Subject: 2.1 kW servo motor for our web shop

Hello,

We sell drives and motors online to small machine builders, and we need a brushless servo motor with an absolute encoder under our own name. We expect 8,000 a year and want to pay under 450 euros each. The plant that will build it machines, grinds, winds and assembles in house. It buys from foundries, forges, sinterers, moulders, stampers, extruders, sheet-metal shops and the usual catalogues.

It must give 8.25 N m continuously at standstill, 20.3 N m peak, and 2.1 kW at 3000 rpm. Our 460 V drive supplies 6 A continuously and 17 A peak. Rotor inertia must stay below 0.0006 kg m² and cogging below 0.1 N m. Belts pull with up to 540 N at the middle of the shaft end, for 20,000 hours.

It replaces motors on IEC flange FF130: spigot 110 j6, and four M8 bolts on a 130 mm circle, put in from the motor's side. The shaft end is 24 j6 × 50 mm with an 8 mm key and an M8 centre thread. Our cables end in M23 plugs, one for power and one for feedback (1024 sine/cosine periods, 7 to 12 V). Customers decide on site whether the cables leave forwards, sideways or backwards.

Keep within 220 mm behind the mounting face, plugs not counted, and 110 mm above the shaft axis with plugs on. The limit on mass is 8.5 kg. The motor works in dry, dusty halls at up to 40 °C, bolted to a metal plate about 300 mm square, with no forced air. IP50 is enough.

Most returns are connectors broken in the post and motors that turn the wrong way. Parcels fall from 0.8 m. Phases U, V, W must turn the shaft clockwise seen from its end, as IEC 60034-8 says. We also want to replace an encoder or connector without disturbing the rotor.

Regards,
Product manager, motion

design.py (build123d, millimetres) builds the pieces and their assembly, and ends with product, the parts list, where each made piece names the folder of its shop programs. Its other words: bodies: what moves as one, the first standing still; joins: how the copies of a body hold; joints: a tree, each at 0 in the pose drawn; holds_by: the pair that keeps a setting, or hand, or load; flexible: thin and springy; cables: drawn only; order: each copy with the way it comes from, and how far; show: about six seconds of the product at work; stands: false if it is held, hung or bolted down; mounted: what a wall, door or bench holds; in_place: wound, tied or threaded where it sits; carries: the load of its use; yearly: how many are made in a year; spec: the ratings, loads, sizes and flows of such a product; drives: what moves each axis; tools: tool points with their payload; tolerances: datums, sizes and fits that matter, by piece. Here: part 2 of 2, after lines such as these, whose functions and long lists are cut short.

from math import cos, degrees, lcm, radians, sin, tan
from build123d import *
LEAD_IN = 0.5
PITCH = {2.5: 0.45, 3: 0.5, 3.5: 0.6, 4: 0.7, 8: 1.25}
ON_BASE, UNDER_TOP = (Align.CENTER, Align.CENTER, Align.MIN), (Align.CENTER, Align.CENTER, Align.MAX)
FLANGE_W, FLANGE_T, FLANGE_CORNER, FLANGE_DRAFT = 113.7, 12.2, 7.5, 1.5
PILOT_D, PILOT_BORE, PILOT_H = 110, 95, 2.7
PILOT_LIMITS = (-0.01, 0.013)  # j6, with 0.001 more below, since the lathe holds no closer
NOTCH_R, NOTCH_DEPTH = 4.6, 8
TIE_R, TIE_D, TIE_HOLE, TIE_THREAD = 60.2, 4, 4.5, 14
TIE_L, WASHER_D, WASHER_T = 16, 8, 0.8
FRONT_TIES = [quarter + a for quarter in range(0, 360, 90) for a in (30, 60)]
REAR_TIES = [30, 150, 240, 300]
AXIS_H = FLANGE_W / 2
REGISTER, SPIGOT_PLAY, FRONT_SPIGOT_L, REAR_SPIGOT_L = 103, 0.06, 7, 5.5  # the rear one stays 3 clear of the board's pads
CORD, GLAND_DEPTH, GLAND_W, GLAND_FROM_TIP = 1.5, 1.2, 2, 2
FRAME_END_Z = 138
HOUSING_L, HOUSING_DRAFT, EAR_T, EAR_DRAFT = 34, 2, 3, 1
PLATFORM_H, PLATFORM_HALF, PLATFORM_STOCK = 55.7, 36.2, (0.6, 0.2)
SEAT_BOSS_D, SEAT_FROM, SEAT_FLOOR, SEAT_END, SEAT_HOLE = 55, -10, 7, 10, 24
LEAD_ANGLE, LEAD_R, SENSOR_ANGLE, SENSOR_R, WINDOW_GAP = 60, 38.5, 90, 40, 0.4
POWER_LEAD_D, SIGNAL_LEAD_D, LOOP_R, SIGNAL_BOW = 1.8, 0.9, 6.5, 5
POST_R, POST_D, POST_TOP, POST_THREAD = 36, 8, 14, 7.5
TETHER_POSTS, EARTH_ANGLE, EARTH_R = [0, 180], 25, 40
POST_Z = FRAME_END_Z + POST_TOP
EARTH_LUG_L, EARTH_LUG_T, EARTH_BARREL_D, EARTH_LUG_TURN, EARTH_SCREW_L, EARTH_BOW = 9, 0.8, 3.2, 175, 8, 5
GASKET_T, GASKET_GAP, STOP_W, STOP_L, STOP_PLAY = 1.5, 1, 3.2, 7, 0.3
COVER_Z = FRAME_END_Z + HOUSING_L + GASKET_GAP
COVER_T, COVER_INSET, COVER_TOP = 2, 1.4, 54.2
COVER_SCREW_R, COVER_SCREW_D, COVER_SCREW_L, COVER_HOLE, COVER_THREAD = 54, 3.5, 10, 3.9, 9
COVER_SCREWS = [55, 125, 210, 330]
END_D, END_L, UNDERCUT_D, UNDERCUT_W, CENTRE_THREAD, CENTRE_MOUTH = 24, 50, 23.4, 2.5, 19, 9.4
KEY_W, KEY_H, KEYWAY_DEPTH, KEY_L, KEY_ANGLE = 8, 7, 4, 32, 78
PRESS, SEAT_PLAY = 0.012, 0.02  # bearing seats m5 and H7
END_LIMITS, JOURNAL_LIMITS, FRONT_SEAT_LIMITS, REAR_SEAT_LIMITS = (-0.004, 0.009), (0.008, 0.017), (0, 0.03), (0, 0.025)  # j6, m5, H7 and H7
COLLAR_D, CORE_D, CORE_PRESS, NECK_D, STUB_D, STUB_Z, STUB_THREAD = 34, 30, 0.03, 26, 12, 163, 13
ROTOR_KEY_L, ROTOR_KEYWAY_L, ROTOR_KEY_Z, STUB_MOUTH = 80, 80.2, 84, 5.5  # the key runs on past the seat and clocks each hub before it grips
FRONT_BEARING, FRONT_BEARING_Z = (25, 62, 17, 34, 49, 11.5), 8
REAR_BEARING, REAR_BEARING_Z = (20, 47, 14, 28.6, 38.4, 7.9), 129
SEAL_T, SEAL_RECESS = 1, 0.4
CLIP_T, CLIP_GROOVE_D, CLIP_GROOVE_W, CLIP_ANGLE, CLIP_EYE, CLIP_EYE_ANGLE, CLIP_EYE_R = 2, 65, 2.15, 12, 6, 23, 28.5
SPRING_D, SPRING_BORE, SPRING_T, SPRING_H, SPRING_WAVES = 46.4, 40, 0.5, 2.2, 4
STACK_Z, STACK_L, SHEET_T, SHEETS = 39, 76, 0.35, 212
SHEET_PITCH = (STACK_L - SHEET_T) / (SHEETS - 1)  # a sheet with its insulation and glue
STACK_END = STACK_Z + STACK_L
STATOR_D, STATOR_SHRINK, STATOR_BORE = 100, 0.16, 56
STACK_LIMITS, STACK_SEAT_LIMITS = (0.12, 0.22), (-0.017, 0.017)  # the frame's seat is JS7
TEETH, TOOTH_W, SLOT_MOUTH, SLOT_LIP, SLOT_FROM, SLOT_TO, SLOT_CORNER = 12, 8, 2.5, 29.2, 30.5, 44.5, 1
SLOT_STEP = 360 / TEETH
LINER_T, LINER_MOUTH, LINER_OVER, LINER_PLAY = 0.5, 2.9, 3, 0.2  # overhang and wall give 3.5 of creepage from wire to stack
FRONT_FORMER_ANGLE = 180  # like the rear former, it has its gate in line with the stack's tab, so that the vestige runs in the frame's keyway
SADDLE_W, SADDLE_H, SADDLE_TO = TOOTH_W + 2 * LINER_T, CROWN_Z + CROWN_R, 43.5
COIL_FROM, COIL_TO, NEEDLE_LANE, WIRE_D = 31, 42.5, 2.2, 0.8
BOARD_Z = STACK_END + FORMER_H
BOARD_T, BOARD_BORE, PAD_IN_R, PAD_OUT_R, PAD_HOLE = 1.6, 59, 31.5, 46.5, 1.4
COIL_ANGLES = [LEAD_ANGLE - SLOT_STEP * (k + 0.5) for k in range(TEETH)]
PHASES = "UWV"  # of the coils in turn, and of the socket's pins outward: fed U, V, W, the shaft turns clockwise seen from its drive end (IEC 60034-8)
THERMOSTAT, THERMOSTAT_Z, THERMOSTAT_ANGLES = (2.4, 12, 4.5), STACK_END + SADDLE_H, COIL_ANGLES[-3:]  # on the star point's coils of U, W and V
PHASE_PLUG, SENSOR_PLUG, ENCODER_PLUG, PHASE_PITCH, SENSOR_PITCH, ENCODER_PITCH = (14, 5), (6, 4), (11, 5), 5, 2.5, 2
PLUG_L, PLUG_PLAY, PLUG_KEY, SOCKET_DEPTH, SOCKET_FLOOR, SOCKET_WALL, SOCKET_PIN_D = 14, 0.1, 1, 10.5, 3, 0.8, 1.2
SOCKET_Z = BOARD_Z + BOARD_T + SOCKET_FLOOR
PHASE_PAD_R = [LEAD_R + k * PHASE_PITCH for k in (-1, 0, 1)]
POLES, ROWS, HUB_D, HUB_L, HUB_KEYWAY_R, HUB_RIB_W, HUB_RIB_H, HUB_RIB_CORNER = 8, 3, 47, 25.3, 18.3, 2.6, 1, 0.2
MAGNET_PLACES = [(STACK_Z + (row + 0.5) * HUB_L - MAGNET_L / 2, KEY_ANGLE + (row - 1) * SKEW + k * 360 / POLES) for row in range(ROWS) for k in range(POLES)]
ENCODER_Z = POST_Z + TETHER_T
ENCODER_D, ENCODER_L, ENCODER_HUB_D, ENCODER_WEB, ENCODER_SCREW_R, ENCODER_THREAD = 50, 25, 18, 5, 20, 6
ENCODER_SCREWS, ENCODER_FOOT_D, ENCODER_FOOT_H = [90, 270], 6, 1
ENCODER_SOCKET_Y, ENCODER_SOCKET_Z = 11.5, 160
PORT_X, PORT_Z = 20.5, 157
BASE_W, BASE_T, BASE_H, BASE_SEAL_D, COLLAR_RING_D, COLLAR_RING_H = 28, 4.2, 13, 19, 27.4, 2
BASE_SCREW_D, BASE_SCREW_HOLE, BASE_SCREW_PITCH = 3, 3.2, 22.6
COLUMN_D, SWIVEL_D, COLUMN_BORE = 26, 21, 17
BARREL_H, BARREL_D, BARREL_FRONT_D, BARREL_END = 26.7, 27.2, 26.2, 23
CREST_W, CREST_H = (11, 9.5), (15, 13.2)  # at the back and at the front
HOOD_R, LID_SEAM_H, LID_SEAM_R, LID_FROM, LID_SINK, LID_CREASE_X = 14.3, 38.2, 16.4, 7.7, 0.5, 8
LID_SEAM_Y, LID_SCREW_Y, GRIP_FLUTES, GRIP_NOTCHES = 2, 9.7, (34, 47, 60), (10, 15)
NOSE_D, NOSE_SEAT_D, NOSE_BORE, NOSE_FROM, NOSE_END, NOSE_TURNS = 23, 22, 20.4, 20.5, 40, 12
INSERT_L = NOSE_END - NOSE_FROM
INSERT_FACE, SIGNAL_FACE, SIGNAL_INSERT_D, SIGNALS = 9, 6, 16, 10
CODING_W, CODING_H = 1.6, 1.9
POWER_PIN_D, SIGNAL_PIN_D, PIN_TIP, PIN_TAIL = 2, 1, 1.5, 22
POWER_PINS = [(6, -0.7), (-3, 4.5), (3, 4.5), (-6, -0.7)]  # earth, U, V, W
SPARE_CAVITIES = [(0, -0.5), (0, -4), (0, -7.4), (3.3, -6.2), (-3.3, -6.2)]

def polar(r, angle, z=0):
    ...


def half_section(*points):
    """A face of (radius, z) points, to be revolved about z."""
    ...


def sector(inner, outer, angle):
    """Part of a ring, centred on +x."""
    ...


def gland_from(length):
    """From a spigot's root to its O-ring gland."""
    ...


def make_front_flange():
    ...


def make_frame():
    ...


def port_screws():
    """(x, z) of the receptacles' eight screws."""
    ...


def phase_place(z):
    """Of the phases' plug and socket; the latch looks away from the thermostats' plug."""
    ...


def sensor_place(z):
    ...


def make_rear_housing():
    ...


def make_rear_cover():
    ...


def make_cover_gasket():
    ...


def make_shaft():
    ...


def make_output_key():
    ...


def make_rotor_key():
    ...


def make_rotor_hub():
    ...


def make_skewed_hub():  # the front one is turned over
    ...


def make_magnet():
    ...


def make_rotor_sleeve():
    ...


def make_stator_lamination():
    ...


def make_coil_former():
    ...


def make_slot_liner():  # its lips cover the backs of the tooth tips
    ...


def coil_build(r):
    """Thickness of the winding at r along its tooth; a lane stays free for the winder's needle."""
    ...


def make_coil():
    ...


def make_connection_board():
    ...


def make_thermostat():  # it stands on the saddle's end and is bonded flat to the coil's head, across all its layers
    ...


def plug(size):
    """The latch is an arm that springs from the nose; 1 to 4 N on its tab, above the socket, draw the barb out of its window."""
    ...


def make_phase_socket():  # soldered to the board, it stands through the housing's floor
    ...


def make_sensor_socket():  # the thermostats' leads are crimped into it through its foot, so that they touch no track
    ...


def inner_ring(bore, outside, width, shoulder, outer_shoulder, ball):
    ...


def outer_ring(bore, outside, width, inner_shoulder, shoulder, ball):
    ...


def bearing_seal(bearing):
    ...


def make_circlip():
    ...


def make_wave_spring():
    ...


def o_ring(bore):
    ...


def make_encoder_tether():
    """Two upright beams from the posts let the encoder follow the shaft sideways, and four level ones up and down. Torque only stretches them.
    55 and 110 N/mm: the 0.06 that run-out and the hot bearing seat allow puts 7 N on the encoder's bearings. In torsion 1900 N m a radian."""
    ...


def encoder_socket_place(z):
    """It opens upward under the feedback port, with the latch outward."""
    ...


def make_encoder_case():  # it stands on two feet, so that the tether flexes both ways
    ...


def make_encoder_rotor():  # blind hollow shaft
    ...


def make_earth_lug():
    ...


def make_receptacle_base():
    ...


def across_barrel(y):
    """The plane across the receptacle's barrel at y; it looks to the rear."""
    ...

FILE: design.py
def make_receptacle_elbow():
    back = HOOD_R
    with BuildPart() as lid_step:
        with BuildSketch(across_barrel(-LID_FROM)):
            with Locations((0, LID_SEAM_H - LID_SEAM_R - BARREL_H)):
                Circle(LID_SEAM_R)
        extrude(amount=back)
        with BuildSketch():
            Circle(back - LID_SINK)
            with Locations([(side * LID_CREASE_X, -((back - LID_SINK) ** 2 - LID_CREASE_X ** 2) ** 0.5) for side in (1, -1)]):
                Circle(0.3, mode=Mode.SUBTRACT)
        extrude(amount=2 * BARREL_H, mode=Mode.SUBTRACT)
    with BuildPart() as lid_seam:
        with BuildSketch(across_barrel(-LID_FROM)):
            with Locations((0, LID_SEAM_H - LID_SEAM_R - BARREL_H)):
                add(sector(LID_SEAM_R - 0.7, LID_SEAM_R, 100), rotation=90)
        extrude(amount=back)
        Cylinder(back - 2 * LID_SINK, 2 * BARREL_H, align=ON_BASE, mode=Mode.SUBTRACT)
    with BuildPart() as elbow:
        # Tapered barrel with a flat crest, rounded off at the back about the swivel axis
        for y, d in ((-back - 1, BARREL_D), (BARREL_END, BARREL_FRONT_D)):
            with BuildSketch(across_barrel(y)):
                Circle(d / 2)
        loft(ruled=True)
        for y, half, high in ((-back - 1, CREST_W[0] / 2, CREST_H[0]), (BARREL_END, CREST_W[1] / 2, CREST_H[1])):
            with BuildSketch(across_barrel(y)):
                Polygon((half + 3, high - 5), (half, high), (-half, high), (-half - 3, high - 5), align=None)
        loft(ruled=True)
        with BuildPart(mode=Mode.INTERSECT):
            revolve(half_section((0, 0), (back, 0), (back, LID_SEAM_H + 1), (back - 1.6, LID_SEAM_H + 6), (0, LID_SEAM_H + 6)), Axis.Z)
            with Locations((0, -LID_SEAM_Y, 0)):
                Box(2 * BASE_W, 2 * BASE_W, 2 * BARREL_H, align=(Align.CENTER, Align.MIN, Align.MIN))
        # The lid lies sunk under an arched hood, and has two upright creases
        add(lid_step.part, mode=Mode.SUBTRACT)
        add(lid_seam.part, mode=Mode.SUBTRACT)
        # Three flutes along each shoulder, two grip notches in each side
        for side in (1, -1):
            for a in GRIP_FLUTES:
                for y, d in ((-5, BARREL_D - 0.2), (BARREL_END - 2.5, BARREL_FRONT_D + 0.3)):
                    with BuildSketch(across_barrel(y)):
                        with Locations(polar(d / 2 + 0.9, 90 + side * a)):
                            Circle(1.3)
                loft(ruled=True, mode=Mode.SUBTRACT)
            with Locations([(side * (BARREL_FRONT_D / 2 + 1.7), y, BARREL_H) for y in GRIP_NOTCHES]):
                Cylinder(2.2, BARREL_D, mode=Mode.SUBTRACT)
        # Column and swivel spigot
        revolve(half_section((0, BASE_T + 0.2), (SWIVEL_D / 2, BASE_T + 0.2), (SWIVEL_D / 2, BASE_H), (COLUMN_D / 2 - LEAD_IN, BASE_H),
                             (COLUMN_D / 2, BASE_H + LEAD_IN), (COLUMN_D / 2, BARREL_H), (0, BARREL_H)), Axis.Z)
        # The lid's sunk screw and the alignment arrow on the crest
        with Locations((0, -LID_SCREW_Y, BARREL_H + CREST_H[0])):
            Cylinder(3, 2, mode=Mode.SUBTRACT)
            with Locations((0, 0, -0.4)):
                Cylinder(2.4, 1, align=UNDER_TOP)
        with BuildSketch(Plane((0, -LID_SCREW_Y, BARREL_H + CREST_H[0]))):
            RegularPolygon(1.3, 6)
        extrude(amount=-2, mode=Mode.SUBTRACT)
        with BuildSketch(Plane((0, BARREL_END - 4, BARREL_H + CREST_H[1] - 0.3))):
            RegularPolygon(1.8, 3, rotation=90)
        extrude(amount=1, mode=Mode.SUBTRACT)
        # Wire way, and the seat of the nose
        Cylinder(COLUMN_BORE / 2, BARREL_H, align=ON_BASE, mode=Mode.SUBTRACT)
        for d, to in ((NOSE_BORE - 1.6, -COLUMN_BORE / 2 - 0.2), (NOSE_SEAT_D, NOSE_FROM)):
            with BuildSketch(across_barrel(BARREL_END)):
                Circle(d / 2)
            extrude(amount=BARREL_END - to, mode=Mode.SUBTRACT)
    return elbow.part


# Nose, inserts and contacts have z along the barrel, from the mouth inward, and y up.
def make_receptacle_nose():
    crest, root, length = NOSE_D / 2, NOSE_SEAT_D / 2, NOSE_END - NOSE_FROM
    valley = crest - 0.13
    thread = [(r, 2 + k + z) for k in range(NOSE_TURNS) for r, z in ((valley, 0), (crest, 0.3), (crest, 0.5), (valley, 0.8))]
    with BuildPart() as nose:
        revolve(half_section((NOSE_BORE / 2, 0), (root - 0.2, 0), (root, 0.2), *thread, (root, 2.5 + NOSE_TURNS), (root, length), (NOSE_BORE / 2, length)), Axis.Z)
        with Locations([Location(polar(root + 1.05, a), a) for a in (15, 165, 270)]):  # lanes for the quick-lock plug
            Box(2, NOSE_D, 2 * length, mode=Mode.SUBTRACT)
    return nose.part


def make_power_insert():
    with BuildPart() as insert:
        Cylinder(NOSE_BORE / 2, INSERT_L, align=ON_BASE)
        with BuildSketch():
            Circle(NOSE_BORE / 2 - 0.9)
            with Locations([Location(polar(NOSE_BORE / 2, a), a) for a in (35, 90, 145)]):
                Rectangle(3.4, 4, mode=Mode.SUBTRACT)
        extrude(amount=INSERT_FACE, mode=Mode.SUBTRACT)
        spares = [(x, y, INSERT_FACE) for x, y in SPARE_CAVITIES]
        with Locations(spares[-1]):
            Box(2.6, 3, 2)
        with Locations(spares[:-1]):
            Cylinder(1.5, 2)
        with Locations(spares):
            Cylinder(0.7, 10, mode=Mode.SUBTRACT)
        with Locations(POWER_PINS):
            Hole(POWER_PIN_D / 2)
    return insert.part


def signal_cavities():
    """Seventeen cavities; the first ten, on the side away from the power receptacle, hold contacts."""
    spots = [polar(6.2, 270 + k * 360 / 11) for k in range(11)] + [polar(3, 90 + k * 72) for k in range(5)] + [Vector()]
    return sorted(((p.X, p.Y) for p in spots), key=lambda p: p[0] - 0.4 * abs(p[1]))


def make_signal_insert():
    with BuildPart() as insert:
        with BuildSketch(Plane.XY.offset(SIGNAL_FACE)):
            Circle(SIGNAL_INSERT_D / 2 - 1)
            with PolarLocations(SIGNAL_INSERT_D / 2 - 2, 11, 270):
                Circle(1.6)
        extrude(amount=INSERT_FACE - SIGNAL_FACE)
        with Locations((0, 0, INSERT_FACE)):
            Cylinder(SIGNAL_INSERT_D / 2, INSERT_L - INSERT_FACE, align=ON_BASE)
        with Locations(signal_cavities()[:SIGNALS]):
            Hole(SIGNAL_PIN_D / 2)
        with Locations(signal_cavities()[SIGNALS:]):
            Cylinder(0.6, INSERT_FACE + 4, align=ON_BASE, mode=Mode.SUBTRACT)
    return insert.part


def make_signal_sleeve():
    with BuildPart() as sleeve:
        revolve(half_section((NOSE_BORE / 2, 2), (NOSE_BORE / 2, INSERT_L), (SIGNAL_INSERT_D / 2, INSERT_L), (SIGNAL_INSERT_D / 2, INSERT_FACE),
                             (NOSE_BORE / 2 - 0.9, INSERT_FACE), (NOSE_BORE / 2 - 0.9, 2)), Axis.Z)
        # The coding rib reaches the mouth, so that it meets a plug before the pins do
        with BuildSketch():
            with Locations((0, NOSE_BORE / 2 - CODING_H)):
                RectangleRounded(CODING_W, 2 * CODING_H, 0.4, align=(Align.CENTER, Align.MIN))
            Circle(NOSE_BORE / 2, mode=Mode.INTERSECT)
        extrude(amount=INSERT_FACE)
    return sleeve.part


def contact(d):
    with BuildPart() as pin:
        with Locations((0, 0, PIN_TIP)):
            Cylinder(d / 2, PIN_TAIL - PIN_TIP, align=ON_BASE)
        fillet(pin.edges().sort_by(Axis.Z)[0], 0.4 * d)
    return pin.part


def cap_screw(d, length):
    """ISO 4762."""
    head, key = {2.5: (4.5, 2), 3: (5.5, 2.5), 4: (7, 3)}[d]
    with BuildPart() as screw:
        Cylinder(head / 2, d, align=ON_BASE)
        Cylinder(d / 2, length, align=UNDER_TOP)
        ends = screw.edges().filter_by(GeomType.CIRCLE).sort_by(Axis.Z)
        chamfer([ends[0], ends[-1]], d / 10)
        with BuildSketch(Plane.XY.offset(d)):
            RegularPolygon(key / 2, 6, major_radius=False)
        extrude(amount=-0.55 * d, mode=Mode.SUBTRACT)
    return screw.part


def button_screw(d, length):
    """ISO 7380."""
    head, high, key = {3: (5.7, 1.65, 2)}[d]
    with BuildPart() as screw:
        Cylinder(head / 2, high, align=ON_BASE)
        fillet(screw.edges().sort_by(Axis.Z)[-1], 0.8 * high)
        Cylinder(d / 2, length, align=UNDER_TOP)
        chamfer(screw.edges().sort_by(Axis.Z)[0], d / 10)
        with BuildSketch(Plane.XY.offset(high)):
            RegularPolygon(key / 2, 6, major_radius=False)
        extrude(amount=-0.35 * d, mode=Mode.SUBTRACT)
    return screw.part


def washer_screw(length):
    """An M4 cap screw with a captive washer."""
    plain = cap_screw(4, length)
    with BuildPart() as screw:
        Cylinder(WASHER_D / 2, WASHER_T, align=ON_BASE)
        with Locations((0, 0, WASHER_T)):
            add(plain)
    return screw.part


def pan_screw(d, length):
    """ISO 7045, cross recess."""
    high = 0.75 * d
    with BuildPart() as screw:
        Cylinder(d, high, align=ON_BASE)
        fillet(screw.edges().sort_by(Axis.Z)[-1], 0.5 * d)
        Cylinder(d / 2, length, align=UNDER_TOP)
        chamfer(screw.edges().sort_by(Axis.Z)[0], d / 10)
        for plane in (Plane.XZ, Plane.YZ):
            with BuildSketch(plane):
                Polygon((0.15 * d, 0.2 * d), (0.6 * d, high), (-0.6 * d, high), (-0.15 * d, 0.2 * d), align=None)
            extrude(amount=d / 8, both=True, mode=Mode.SUBTRACT)
    return screw.part


MOTOR = Location((0, 0, AXIS_H), (90, 0, 0))
TURNED_OVER = Rot(180, 0, 0)
POWER_PORT, SIGNAL_PORT = PORTS = [Pos(side * PORT_X, -PORT_Z, AXIS_H + PLATFORM_H) for side in (1, -1)]
MOUTH = Location((0, NOSE_END, BARREL_H), (90, 0, 0))


def at(z, angle=0, r=0):
    """A place at station z, turned about the shaft and r from it."""
    return MOTOR * Location(polar(r, angle, z), angle)


FRONT, REAR, UP = [0, 1, 0], [0, -1, 0], [0, 0, 1]


def spot(x, y, z):
    """A point of the motor, in the product's frame."""
    return [x, -z, AXIS_H + y]


def heading(x, y, z):
    return [x, -z, y]


def copies(name, count, first=1):
    return [f"{name}-{k}" for k in range(first, first + count)]


def held_to(limits, d, z, drawn_over=0):
    """The round face of nominal size d at z, with its limits counted from the size as drawn."""
    return {"at": [-(d + drawn_over) / 2, 0, z], "size": [round(limit - drawn_over, 3) for limit in limits]}


def to_contact(body, side, x, y):
    """A lead's way up the swivel axis and along the barrel to the contact at (x, y). It is laid for the middle of the swivel's range."""
    across, along, level = side * PORT_X + 0.75 * x, PORT_Z + 0.7 * y, PLATFORM_H + BARREL_H + y
    return [["stator", spot(side * (PORT_X - 0.7 * y), PLATFORM_H - 8, PORT_Z + side * 0.75 * x), UP], [body, spot(across, level - 9, along), UP],
            [body, spot(side * PORT_X + 0.9 * x, level, along - 9), FRONT], [body, spot(side * PORT_X + x, level, PORT_Z - NOSE_END + PIN_TAIL), FRONT]]


def coil_tails():
    end, pad = STACK_END + SADDLE_H, BOARD_Z + BOARD_T
    ways = []
    for a in COIL_ANGLES:
        ways.append([["stator", spot(*polar(PAD_IN_R, a, end + coil_build(PAD_IN_R))), REAR], ["stator", spot(*polar(PAD_IN_R, a, pad)), REAR]])
        ways.append([["stator", spot(*polar(COIL_TO, a, end + coil_build(COIL_TO) - WIRE_D / 2)), heading(*polar(1, a))],
                     ["stator", spot(*polar(PAD_OUT_R, a, BOARD_Z)), REAR], ["stator", spot(*polar(PAD_OUT_R, a, pad)), REAR]])
    return [{"d": WIRE_D, "finish": "copper", "through": way} for way in ways]


def thermostat_links():
    """Socket, U, V, W, socket: the three in series. The leads of U pass between W's thermostat and the former's rim."""
    u, w, v = THERMOSTAT_ANGLES
    low, high, lane = THERMOSTAT_Z + 1, THERMOSTAT_Z + THERMOSTAT[2] - 1, COIL_TO + THERMOSTAT[0] + 1.4

    def lead(a, end, z, way):
        return ["stator", spot(*(polar(COIL_TO + THERMOSTAT[0] / 2, a, z) + polar(end * THERMOSTAT[1] / 2, a + 90))), heading(*polar(way, a + 90))]

    def past_w(z):
        return [["stator", spot(*polar(lane, w + a, z)), heading(*polar(-1, w + a + 90))] for a in (8, -8)]

    def up(side):
        return ["stator", spot(*polar(SENSOR_R + side * SENSOR_PITCH / 2, SENSOR_ANGLE, BOARD_Z)), REAR]

    def turn(r, z):
        return ["stator", spot(*polar(r, SENSOR_ANGLE, z)), heading(*polar(-1, SENSOR_ANGLE, 0.4))]

    ways = [[lead(u, -1, high, -1), *past_w(high), turn(COIL_TO + 1, high + 1), up(1)],
            [lead(u, -1, low, -1), *past_w(low), lead(v, 1, low, -1)],
            [lead(v, 1, high, 1), lead(w, -1, low, 1)],
            [lead(w, -1, high, -1), turn(COIL_TO - 1, high + 0.8), up(-1)]]
    return [{"d": SIGNAL_LEAD_D, "finish": "white plastic", "through": way} for way in ways]


def power_leads():
    leads = []
    pins, colours = dict(zip("UVW", POWER_PINS[1:])), {"U": "brown", "V": "black", "W": "blue"}
    for r, phase in zip(PHASE_PAD_R, PHASES):
        # A loop of slack, for the swivel and to draw the plug
        turns = [((0, 0, 0), REAR), ((-LOOP_R, -1, LOOP_R), heading(-3, -1, 0)), ((-2 * LOOP_R, -2, 2 * LOOP_R), REAR),
                 ((-LOOP_R - 2, 1, 3 * LOOP_R - 1), heading(3, 2, 0))]
        way = [["stator", spot(*(polar(r, LEAD_ANGLE, SOCKET_Z + PLUG_L) + Vector(step))), along] for step, along in turns]
        leads.append({"d": POWER_LEAD_D, "finish": f"{colours[phase]} plastic", "through": way + to_contact("power elbow", 1, *pins[phase])})
    out = EARTH_ANGLE + EARTH_LUG_TURN + 90
    barrel = polar(EARTH_R, EARTH_ANGLE, POST_Z + EARTH_BARREL_D / 2) + polar(EARTH_LUG_L, out)
    # The earth lead doubles back beside its screw, so that it has slack too
    turns = [(Vector(), heading(*polar(1, out))), (polar(LOOP_R, out, LOOP_R) + polar(EARTH_BOW / 2, EARTH_ANGLE), REAR),
             (polar(EARTH_BOW, EARTH_ANGLE, 2 * LOOP_R), heading(*polar(-1, out)))]
    way = [["stator", spot(*(barrel + step)), along] for step, along in turns]
    return leads + [{"d": POWER_LEAD_D, "finish": "green plastic", "through": way + to_contact("power elbow", 1, *POWER_PINS[0])}]


def signal_leads():
    pins = sorted(signal_cavities()[:SIGNALS])
    ways = []
    for k, pin in enumerate(p for row in range(4) for p in sorted(pins[2 * row:2 * row + 2], key=lambda p: p[1])):
        x, y, z = -PORT_X + ENCODER_PITCH * (k % 2 - 0.5), ENCODER_SOCKET_Y + PLUG_L, ENCODER_SOCKET_Z - ENCODER_PITCH * (k // 2 - 1.5)
        ways.append([["stator", spot(x, y, z), UP], ["stator", spot(x - SIGNAL_BOW, y + 2 * SIGNAL_BOW, z), UP]] + to_contact("signal elbow", -1, *pin))
    for side, pin in zip((-1, 1), sorted(pins[8:], key=lambda p: p[1])):
        start = polar(SENSOR_R + side * SENSOR_PITCH / 2, SENSOR_ANGLE, SOCKET_Z + PLUG_L)
        turns = [((0, 0, 0), REAR), ((0, 0, 2 * LOOP_R), REAR), ((-LOOP_R, 0, 3 * LOOP_R), heading(-4, 1, 0))]
        ways.append([["stator", spot(*(start + Vector(step))), along] for step, along in turns] + to_contact("signal elbow", -1, *pin))
    return [{"d": SIGNAL_LEAD_D, "finish": "white plastic", "through": way} for way in ways]


if __name__ == "__main__":
    lamination, liner, former, coil = make_stator_lamination(), make_slot_liner(), make_coil_former(), make_coil()
    skewed_hub, magnet, front_seal, rear_seal = make_skewed_hub(), make_magnet(), bearing_seal(FRONT_BEARING), bearing_seal(REAR_BEARING)
    base, elbow, nose = make_receptacle_base(), make_receptacle_elbow(), make_receptacle_nose()
    power_pin, signal_pin, base_ring, frame_ring = contact(POWER_PIN_D), contact(SIGNAL_PIN_D), o_ring(BASE_SEAL_D), o_ring(REGISTER - 2 * GLAND_DEPTH)
    flange_screw, housing_screw, cover_screw = washer_screw(TIE_L), cap_screw(TIE_D, TIE_L), pan_screw(COVER_SCREW_D, COVER_SCREW_L)
    tether_screw, case_screw, port_screw = cap_screw(3, 6), cap_screw(2.5, 5), button_screw(BASE_SCREW_D, 8)
    thermostat, stack_middle = make_thermostat(), STACK_Z + STACK_L / 2
    front_gland, rear_gland = (gland_from(length) + GLAND_W / 2 for length in (FRONT_SPIGOT_L, REAR_SPIGOT_L))
    assembly = Compound(children=[
        at(0) * make_front_flange(),  # Front flange-1
        at(FLANGE_T) * make_frame(),  # Frame-1
        at(FRAME_END_Z) * make_rear_housing(),  # Rear housing-1
        at(COVER_Z) * make_rear_cover(),  # Rear cover-1
        at(COVER_Z - GASKET_GAP) * make_cover_gasket(),  # Cover gasket-1
        *[at(z) * frame_ring for z in (FLANGE_T + front_gland, FRAME_END_Z - rear_gland)],  # Frame O ring
        *[at(NOTCH_DEPTH, a, TIE_R) * TURNED_OVER * flange_screw for a in FRONT_TIES],  # Flange screw
        *[at(FRAME_END_Z + EAR_T, a, TIE_R) * housing_screw for a in REAR_TIES],  # Housing screw
        *[at(COVER_Z + COVER_T, a, COVER_SCREW_R) * cover_screw for a in COVER_SCREWS],  # Cover screw
        *[at(STACK_Z + k * SHEET_PITCH) * lamination for k in range(SHEETS)],  # Stator lamination
        *[at(STACK_Z - LINER_OVER, a - 90 - SLOT_STEP / 2) * liner for a in COIL_ANGLES],  # Slot liner
        at(STACK_Z, FRONT_FORMER_ANGLE) * TURNED_OVER * former,  # Coil former-1
        at(STACK_END) * former,  # Coil former-2
        *[at(stack_middle, a) * coil for a in COIL_ANGLES],  # Coil
        at(BOARD_Z) * make_connection_board(),  # Connection board-1
        *[at(THERMOSTAT_Z, a, COIL_TO) * thermostat for a in THERMOSTAT_ANGLES],  # Thermostat
        MOTOR * phase_place(SOCKET_Z) * make_phase_socket(),  # Phase socket-1
        MOTOR * sensor_place(SOCKET_Z) * make_sensor_socket(),  # Sensor socket-1
        MOTOR * phase_place(SOCKET_Z) * plug(PHASE_PLUG),  # Phase plug-1
        MOTOR * sensor_place(SOCKET_Z) * plug(SENSOR_PLUG),  # Sensor plug-1
        at(0, KEY_ANGLE) * make_shaft(),  # Shaft-1
        at(-END_L, KEY_ANGLE, END_D / 2 - KEYWAY_DEPTH) * make_output_key(),  # Output key-1
        at(ROTOR_KEY_Z, KEY_ANGLE, CORE_D / 2 - KEYWAY_DEPTH) * make_rotor_key(),  # Rotor key-1
        at(STACK_Z + HUB_L, KEY_ANGLE) * TURNED_OVER * skewed_hub,  # Skewed hub-1
        at(STACK_Z + HUB_L, KEY_ANGLE) * make_rotor_hub(),  # Rotor hub-1
        at(STACK_Z + 2 * HUB_L, KEY_ANGLE) * skewed_hub,  # Skewed hub-2
        *[at(z, a) * magnet for z, a in MAGNET_PLACES],  # Magnet
        at(STACK_Z) * make_rotor_sleeve(),  # Rotor sleeve-1
        at(FRONT_BEARING_Z) * inner_ring(*FRONT_BEARING),  # Front bearing inner-1
        at(FRONT_BEARING_Z) * outer_ring(*FRONT_BEARING),  # Front bearing outer-1
        *[at(FRONT_BEARING_Z + z) * front_seal for z in (SEAL_RECESS, FRONT_BEARING[2] - SEAL_RECESS - SEAL_T)],  # Front bearing seal
        at(FRONT_BEARING_Z - CLIP_T, CLIP_ANGLE) * make_circlip(),  # Circlip-1
        at(REAR_BEARING_Z) * inner_ring(*REAR_BEARING),  # Rear bearing inner-1
        at(REAR_BEARING_Z) * outer_ring(*REAR_BEARING),  # Rear bearing outer-1
        *[at(REAR_BEARING_Z + z) * rear_seal for z in (SEAL_RECESS, REAR_BEARING[2] - SEAL_RECESS - SEAL_T)],  # Rear bearing seal
        at(FRAME_END_Z + SEAT_FLOOR - SPRING_H) * make_wave_spring(),  # Wave spring-1
        at(POST_Z) * make_encoder_tether(),  # Encoder tether-1
        at(ENCODER_Z) * make_encoder_case(),  # Encoder case-1
        at(ENCODER_Z) * make_encoder_rotor(),  # Encoder rotor-1
        MOTOR * encoder_socket_place(ENCODER_SOCKET_Z) * plug(ENCODER_PLUG),  # Encoder plug-1
        at(STUB_Z + ENCODER_WEB) * cap_screw(4, 16),  # Encoder screw-1
        *[at(ENCODER_Z, a, POST_R) * tether_screw for a in TETHER_POSTS],  # Tether screw
        *[at(POST_Z, a, ENCODER_SCREW_R) * TURNED_OVER * case_screw for a in ENCODER_SCREWS],  # Case screw
        at(POST_Z, EARTH_ANGLE, EARTH_R) * Rot(0, 0, EARTH_LUG_TURN) * make_earth_lug(),  # Earth lug-1
        at(POST_Z + EARTH_LUG_T, EARTH_ANGLE, EARTH_R) * washer_screw(EARTH_SCREW_L),  # Earth screw-1
        *[port * Pos(0, 0, GLAND_DEPTH / 2) * base_ring for port in PORTS],  # Receptacle O ring
        POWER_PORT * base,  # Power base-1
        POWER_PORT * elbow,  # Power elbow-1
        POWER_PORT * MOUTH * nose,  # Power nose-1
        POWER_PORT * MOUTH * make_power_insert(),  # Power insert-1
        *[POWER_PORT * MOUTH * Pos(x, y) * power_pin for x, y in POWER_PINS],  # Power contact
        SIGNAL_PORT * base,  # Signal base-1
        SIGNAL_PORT * elbow,  # Signal elbow-1
        SIGNAL_PORT * MOUTH * nose,  # Signal nose-1
        SIGNAL_PORT * MOUTH * make_signal_sleeve(),  # Signal sleeve-1
        SIGNAL_PORT * MOUTH * make_signal_insert(),  # Signal insert-1
        *[SIGNAL_PORT * MOUTH * Pos(x, y) * signal_pin for x, y in signal_cavities()[:SIGNALS]],  # Signal contact
        *[Pos(x, -z, AXIS_H + PLATFORM_H + BASE_T) * port_screw for x, z in port_screws()],  # Receptacle screw
    ])

BLACK = "#141416 paint"
POWER_RECEPTACLE = "M23 angled swivel receptacle, power, 630 V 30 A"
SIGNAL_RECEPTACLE = "M23 angled swivel receptacle, signal, 17 ways"
ENCODER = "absolute multi-turn encoder 50 mm, 1024 sin/cos, 7 to 12 V 80 mA"
FRONT_BEARING_NAME = "deep groove ball bearing 6305-2RS C3, 25 x 62 x 17, HNBR seals and polyurea grease for 150 C"
REAR_BEARING_NAME = "deep groove ball bearing 6204-2RS C3, 20 x 47 x 14, HNBR seals and polyurea grease for 150 C"
LAMINATIONS, COILS, LINERS = copies("Stator lamination", SHEETS), copies("Coil", TEETH), copies("Slot liner", TEETH)
THERMOSTATS = copies("Thermostat", len(THERMOSTAT_ANGLES))
HUBS, MAGNETS = ["Skewed hub-1", "Rotor hub-1", "Skewed hub-2"], copies("Magnet", ROWS * POLES)
POWER_ELBOW = ["Power elbow-1", "Power nose-1", "Power insert-1", *copies("Power contact", len(POWER_PINS))]
SIGNAL_ELBOW = ["Signal elbow-1", "Signal nose-1", "Signal sleeve-1", "Signal insert-1", *copies("Signal contact", SIGNALS)]

product = {
    "name": "Industrial servo motor",
    "yearly": 8000,
    "pieces": {
        # The flange's solid ears are too thick for a pressure die, so it is gravity die cast
        # Only the outside is painted: the flange's whole front, all joint faces, seats and the earth post stay bare
        "Front flange": {"folder": "front_flange", "material": "aluminium A356", "finish": BLACK},
        "Frame": {"folder": "frame", "material": "aluminium 6063-T6", "finish": BLACK},
        "Rear housing": {"folder": "rear_housing", "material": "aluminium A380", "finish": BLACK},
        "Rear cover": {"folder": "rear_cover", "material": "aluminium A380", "finish": BLACK},
        "Cover gasket": {"folder": "cover_gasket", "material": "foam", "finish": "black rubber"},
        "Stator lamination": {"folder": "stator_lamination", "material": "electrical steel M270-35A", "finish": "steel"},
        "Slot liner": {"folder": "slot_liner", "material": "PPSU", "finish": "white plastic"},
        "Coil former": {"folder": "coil_former", "material": "PPS-GF40", "finish": "#d9d2bd plastic"},
        # The board lies on the hot winding, so its laminate is high-Tg
        "Connection board": {"folder": "connection_board", "material": "FR4", "finish": "green plastic"},
        "Shaft": {"folder": "shaft", "material": "steel C45", "finish": "steel"},
        "Rotor hub": {"folder": "rotor_hub", "material": "sintered steel", "finish": "steel"},
        "Skewed hub": {"folder": "skewed_hub", "material": "sintered steel", "finish": "steel"},
        "Rotor sleeve": {"folder": "rotor_sleeve", "material": "stainless steel 304", "finish": "stainless steel"},
        "Encoder tether": {"folder": "encoder_tether", "material": "stainless spring steel 301", "finish": "stainless steel"},
        "Coil": {"bought": "enamelled copper winding wire 0.8, class 200, 60 turns", "material": "copper", "finish": "copper", "grams": 55},
        "Magnet": {"bought": "NdFeB arc magnet N38UH, 25 long", "finish": "nickel", "grams": 11.4},
        "Thermostat": {"bought": "flat winding thermostat 150 C, normally closed, reinforced insulation", "finish": "white plastic", "grams": 0.5},
        "Phase socket": {"bought": "keyed board header, 3 ways, pitch 5, 630 V 16 A, 180 C", "finish": "black plastic", "grams": 2},
        "Phase plug": {"bought": "keyed crimp plug with latch, 3 ways, pitch 5, 630 V 16 A, 180 C", "material": "PPSU", "finish": "black plastic", "grams": 2},
        "Sensor socket": {"bought": "keyed crimp socket, 2 ways, pitch 2.5, 180 C", "finish": "white plastic", "grams": 0.8},
        "Sensor plug": {"bought": "keyed crimp plug with latch, 2 ways, pitch 2.5, 130 C", "material": "PA6-GF30 V0", "finish": "white plastic", "grams": 0.6},
        "Output key": {"bought": "parallel key DIN 6885 B 8x7x32", "material": "steel C45", "finish": "steel"},
        "Rotor key": {"bought": "parallel key DIN 6885 A 8x7x80", "material": "steel C45", "finish": "steel"},
        "Front bearing inner": {"bought": FRONT_BEARING_NAME, "finish": "steel", "grams": 55},
        "Front bearing outer": {"bought": FRONT_BEARING_NAME, "finish": "steel", "grams": 170},
        "Front bearing seal": {"bought": FRONT_BEARING_NAME, "finish": "black plastic", "grams": 3},
        "Rear bearing inner": {"bought": REAR_BEARING_NAME, "finish": "steel", "grams": 35},
        "Rear bearing outer": {"bought": REAR_BEARING_NAME, "finish": "steel", "grams": 70},
        "Rear bearing seal": {"bought": REAR_BEARING_NAME, "finish": "black plastic", "grams": 1.5},
        "Circlip": {"bought": "internal circlip DIN 472 62x2", "material": "spring steel", "finish": "steel", "flexible": True},
        "Wave spring": {"bought": "wave spring washer for a 47 bearing, 3.8 high when free, 140 N at 2", "material": "spring steel", "finish": "blackened steel", "flexible": True},
        "Frame O ring": {"bought": "ORING 100x1.5", "material": "rubber FKM"},
        "Receptacle O ring": {"bought": "ORING 19x1.5", "material": "rubber FKM"},
        "Encoder case": {"bought": ENCODER, "finish": "aluminium", "grams": 150, "threads": [
            {"male": False, "d": 2.5, "pitch": PITCH[2.5], "from": polar(ENCODER_SCREW_R, a), "to": polar(ENCODER_SCREW_R, a, ENCODER_THREAD)}
            for a in ENCODER_SCREWS]},
        "Encoder rotor": {"bought": ENCODER, "finish": "steel", "grams": 35},
        "Encoder plug": {"bought": "keyed crimp plug with latch, 2 x 4 ways, pitch 2, 130 C", "material": "PA6-GF30 V0", "finish": "black plastic", "grams": 1},
        "Earth lug": {"bought": "ring terminal M4 for 1.5 mm2", "material": "copper", "finish": "tin"},
        "Power base": {"bought": POWER_RECEPTACLE, "material": "zinc", "finish": BLACK, "grams": 25},
        "Power elbow": {"bought": POWER_RECEPTACLE, "material": "zinc", "finish": BLACK, "grams": 75},
        "Power nose": {"bought": POWER_RECEPTACLE, "finish": "nickel", "grams": 10},
        "Power insert": {"bought": POWER_RECEPTACLE, "material": "PA6-GF30 V0", "finish": "#6e1420 plastic", "grams": 5},
        "Power contact": {"bought": POWER_RECEPTACLE, "finish": "gold", "grams": 0.6},
        "Signal base": {"bought": SIGNAL_RECEPTACLE, "material": "zinc", "finish": BLACK, "grams": 25},
        "Signal elbow": {"bought": SIGNAL_RECEPTACLE, "material": "zinc", "finish": BLACK, "grams": 75},
        "Signal nose": {"bought": SIGNAL_RECEPTACLE, "finish": "nickel", "grams": 10},
        "Signal sleeve": {"bought": SIGNAL_RECEPTACLE, "material": "PA6-GF30 V0", "finish": "#4f7a48 plastic", "grams": 2},
        "Signal insert": {"bought": SIGNAL_RECEPTACLE, "material": "PBT-GF30 V0", "finish": "#e8e4d4 plastic", "grams": 3},
        "Signal contact": {"bought": SIGNAL_RECEPTACLE, "finish": "gold", "grams": 0.15},
        # Every screw but the earth screw has a thread-locking patch, which its name leaves out
        "Flange screw": {"bought": "cap screw M4x16 with hexagon recess and captive washer", "finish": "blackened steel", "grams": 2.5, "threads": [
            {"male": True, "d": TIE_D, "pitch": PITCH[TIE_D], "from": [0, 0, 0], "to": [0, 0, WASHER_T - TIE_L]}]},
        "Housing screw": {"bought": "ISO4762 M4x16", "finish": BLACK},
        "Cover screw": {"bought": "cross recess pan head screw M3.5x10", "material": "bolt steel 23MnB4", "finish": BLACK, "grams": 1.2, "threads": [
            {"male": True, "d": COVER_SCREW_D, "pitch": PITCH[COVER_SCREW_D], "from": [0, 0, 0], "to": [0, 0, -COVER_SCREW_L]}]},
        "Receptacle screw": {"bought": "ISO7380 M3x8", "finish": BLACK},
        "Encoder screw": {"bought": "ISO4762 M4x16"},
        "Tether screw": {"bought": "ISO4762 M3x6"},
        "Case screw": {"bought": "ISO4762 M2.5x5"},
        "Earth screw": {"bought": "cap screw M4x8 with captive toothed lock washer", "finish": "zinc steel", "grams": 1.8, "threads": [
            {"male": True, "d": 4, "pitch": PITCH[4], "from": [0, 0, 0], "to": [0, 0, WASHER_T - EARTH_SCREW_L]}]},
    },
    "bodies": {
        "stator": ["Frame-1"],
        "rotor": ["Shaft-1", "Output key-1", "Rotor key-1", *HUBS, *MAGNETS, "Rotor sleeve-1", "Front bearing inner-1", "Rear bearing inner-1",
                  "Encoder rotor-1", "Encoder screw-1"],
        "power elbow": POWER_ELBOW,
        "signal elbow": SIGNAL_ELBOW,
    },
    "joins": [
        # The stack is glued sheet by sheet with epoxy, keyed, and shrunk into the frame; the winding is trickled with resin
        *[[a, b, "glue"] for a, b in zip(LAMINATIONS, LAMINATIONS[1:])],
        *[[sheet, "Frame-1", "press"] for sheet in LAMINATIONS],
        ["Coil former-1", LAMINATIONS[0], "glue"], ["Coil former-2", LAMINATIONS[-1], "glue"],
        *[[winding, "Coil former-2", "glue"] for winding in COILS],  # each coil is wound round its tooth and both formers
        *[[film, winding, "glue"] for film, winding in zip(LINERS, COILS)],
        # The board is also soldered to all 24 coil tails
        ["Connection board-1", "Coil former-2", "glue"], ["Phase socket-1", "Connection board-1", "solder"], ["Sensor socket-1", "Connection board-1", "glue"],
        *[[sensor, winding, "glue"] for sensor, winding in zip(THERMOSTATS, COILS[-len(THERMOSTATS):])],
        *[[name, "Shaft-1", "press"] for name in ["Output key-1", "Rotor key-1", *HUBS, "Front bearing inner-1", "Rear bearing inner-1"]],
        *[[name, HUBS[k // POLES], "glue"] for k, name in enumerate(MAGNETS)],
        *[["Rotor sleeve-1", name, "glue"] for name in MAGNETS],
        ["Encoder plug-1", "Encoder case-1", "snap"], ["Phase plug-1", "Phase socket-1", "snap"], ["Sensor plug-1", "Sensor socket-1", "snap"],
    ],
    "joints": [
        {"name": "shaft", "type": "hinge", "on": "stator", "moves": "rotor", "at": spot(0, 0, FRONT_BEARING_Z + FRONT_BEARING[2] / 2), "axis": FRONT},
        {"name": "power swivel", "type": "hinge", "on": "stator", "moves": "power elbow", "at": spot(PORT_X, PLATFORM_H + BASE_H, PORT_Z), "axis": UP,
         "range": [-180, 0], "holds_by": ["Power base-1", "Power elbow-1"]},
        {"name": "signal swivel", "type": "hinge", "on": "stator", "moves": "signal elbow", "at": spot(-PORT_X, PLATFORM_H + BASE_H, PORT_Z), "axis": UP,
         "range": [0, 180], "holds_by": ["Signal base-1", "Signal elbow-1"]},
    ],

    # 240 turns a phase in a bore of 56 x 76 give 8.3 N m at 4.7 A and 23 N m at 15 A with hot magnets, and 350 V at 3000 rpm with cold ones.
    # At stall 160 W leave through frame and flange: on a mounting plate 305 square, in air of 40 C, the winding reaches about 142 C.
    "drives": [{"joint": "shaft", "by": [LAMINATIONS[SHEETS // 2], MAGNETS[POLES]], "rated": 8.25, "peak": 20.3, "speed": 18000, "brake": False}],
    "tools": [{"on": "Shaft-1", "at": spot(0, 0, -END_L / 2), "payload_kg": 55}],
    # Rail 1: three phases from the drive in its cabinet, 460 V, 4.7 A rms at stall and 15 A peak. Power contacts 2, 3, 4 -> FEP leads of 1 mm2 ->
    #   phase plug and socket -> connection board -> four coils in series a phase, each by its two tails -> star point. Contact 1 is earth, to its lug in the rear housing.
    #   The motor never hangs on the mains itself: fuses, current limit and stop input are the drive's.
    # Rail 2: 9 V 80 mA from the drive's feedback port. Eight signal contacts (supply, sine, cosine and data pairs) -> keyed plug -> encoder.
    # Thermostats, one on each phase and all in series -> sensor socket and plug -> two signal contacts -> the input by which the drive cuts rail 1.
    #   They open 30 K under the insulation's class H; the drive's I2t limit covers the seconds of peak current. There is no brake and no fan.
    "cables": coil_tails() + thermostat_links() + power_leads() + signal_leads(),
    "order": [
        {"put": ["Frame-1"]},
        {"group": "wound stator", "steps": [
            {"put": LAMINATIONS[:1]},
            *[{"put": [sheet], "from": REAR, "travel": 2} for sheet in LAMINATIONS[1:]],
            {"put": ["Coil former-1"], "from": FRONT, "travel": 10},
            {"put": LINERS, "from": REAR, "travel": 95},
            {"put": ["Coil former-2"], "from": REAR, "travel": 10},
            {"put": COILS, "in_place": "wound"},
            {"put": THERMOSTATS, "from": REAR, "travel": 15},
            {"group": "board", "steps": [
                {"put": ["Connection board-1"]},
                {"put": ["Phase socket-1", "Sensor socket-1"], "from": REAR, "travel": 10}]},
            {"put": ["@board"], "from": REAR, "travel": 10}]},
        {"put": ["@wound stator"], "from": REAR, "travel": 115},
        {"group": "rotor and flange", "steps": [
            {"put": ["Shaft-1"]},
            {"put": ["Rotor key-1"], "from": heading(*polar(1, KEY_ANGLE)), "travel": 15},
            *[{"put": [name], "from": REAR, "travel": 130} for name in HUBS],
            *[{"put": [name], "from": heading(*polar(1, a)), "travel": 15} for name, (_, a) in zip(MAGNETS, MAGNET_PLACES)],  # north and south in turn
            {"put": ["Rotor sleeve-1"], "from": REAR, "travel": 130},  # the rotor is then balanced with putty on its end faces
            {"put": ["Rear bearing inner-1", "Rear bearing outer-1", *copies("Rear bearing seal", 2)], "from": REAR, "travel": 40},
            {"group": "flange", "steps": [
                {"put": ["Front flange-1"]},
                {"put": ["Front bearing inner-1", "Front bearing outer-1", *copies("Front bearing seal", 2)], "from": FRONT, "travel": 35},
                {"put": ["Circlip-1"], "from": FRONT, "travel": 15},
                {"put": ["Frame O ring-1"], "from": REAR, "travel": 20}]},
            {"put": ["@flange"], "from": FRONT, "travel": 85}]},
        {"put": ["@rotor and flange"], "from": FRONT, "travel": 160},
        {"put": copies("Flange screw", len(FRONT_TIES)), "from": FRONT, "travel": 30},
        {"group": "housing", "steps": [
            {"put": ["Rear housing-1"]},
            {"put": ["Wave spring-1"], "from": FRONT, "travel": 25},
            {"put": ["Frame O ring-2"], "from": FRONT, "travel": 15}]},
        {"put": ["@housing"], "from": REAR, "travel": 45},
        {"put": copies("Housing screw", len(REAR_TIES)), "from": REAR, "travel": 55},
        {"put": copies("Receptacle O ring", 2), "from": UP, "travel": 10},
        # Each receptacle comes and goes on as one unit, with its leads, plugs and earth lug crimped on; these drop through its port, and are then
        # gripped from the rear. Its elbow is swung round to reach the two front screws
        {"put": ["Power base-1", "Signal base-1"], "from": UP, "travel": 20},
        {"put": copies("Receptacle screw", 8), "from": UP, "travel": 25},
        {"put": POWER_ELBOW, "from": UP, "travel": 20},
        {"put": SIGNAL_ELBOW, "from": UP, "travel": 50},
        {"put": ["Phase plug-1", "Sensor plug-1"], "from": REAR, "travel": 45},
        {"put": ["Earth lug-1"], "from": REAR, "travel": 30},
        {"put": ["Earth screw-1"], "from": REAR, "travel": 35},
        {"group": "encoder", "steps": [
            {"put": ["Encoder case-1", "Encoder rotor-1"]},
            {"put": ["Encoder tether-1"], "from": FRONT, "travel": 10},
            {"put": copies("Case screw", 2), "from": FRONT, "travel": 15}]},
        {"put": ["@encoder"], "from": REAR, "travel": 35},
        {"put": ["Encoder screw-1"], "from": REAR, "travel": 35},
        {"put": copies("Tether screw", 2), "from": REAR, "travel": 40},
        {"put": ["Encoder plug-1"], "path": [[0, 0, SOCKET_DEPTH + 3], [0, -30, 0]]},
        {"put": ["Cover gasket-1"], "from": REAR, "travel": 15},
        {"put": ["Rear cover-1"], "from": REAR, "travel": 15},
        {"put": copies("Cover screw", len(COVER_SCREWS)), "from": REAR, "travel": 25},
        {"put": ["Output key-1"], "from": heading(*polar(1, KEY_ANGLE)), "travel": 15},
    ],
    "show": [
        {"move": {"shaft": 90}, "seconds": 0.7},
        {"move": {"shaft": -90}, "seconds": 0.9},
        {"move": {"shaft": 720}, "seconds": 2.2, "steady": True},
        {"move": {"power swivel": -180, "signal swivel": 180}, "seconds": 1.3},
        {"move": {"power swivel": 0, "signal swivel": 0}, "seconds": 1.1},
    ],
    "tolerances": {
        "Front flange": {"features": [held_to(PILOT_LIMITS, PILOT_D, -PILOT_H / 2),
                                      held_to(FRONT_SEAT_LIMITS, FRONT_BEARING[1], FRONT_BEARING_Z + FRONT_BEARING[2] / 2, SEAT_PLAY)]},
        "Rear housing": {"features": [held_to(REAR_SEAT_LIMITS, REAR_BEARING[1], 0, SEAT_PLAY)]},
        "Shaft": {"features": [held_to(END_LIMITS, END_D, -END_L / 2),
                               held_to(JOURNAL_LIMITS, FRONT_BEARING[0], FRONT_BEARING_Z + FRONT_BEARING[2] / 2, PRESS),
                               held_to(JOURNAL_LIMITS, REAR_BEARING[0], REAR_BEARING_Z + REAR_BEARING[2] / 2, PRESS)]},
        "Frame": {"features": [held_to(STACK_SEAT_LIMITS, STATOR_D, STACK_Z - FLANGE_T + STACK_L / 2)]},
        "Stator lamination": {"features": [held_to(STACK_LIMITS, STATOR_D, SHEET_T / 2, STATOR_SHRINK)]},
    },
    "stands": False,
    "mounted": ["Front flange-1"],
    "carries": [{"on": ["Shaft-1"], "newtons": 540}],
    "spec": {
        "grams": 7300, "size": [FLANGE_W, 231, 154], "volts": 460, "watts": 2100, "ip": 50,
        "mates": [["Front flange-1", "PCD 130"], ["Shaft-1", "M8"]],
        "loads": [{"joint": "shaft", "newton_metres": 20.3}],
    },
}
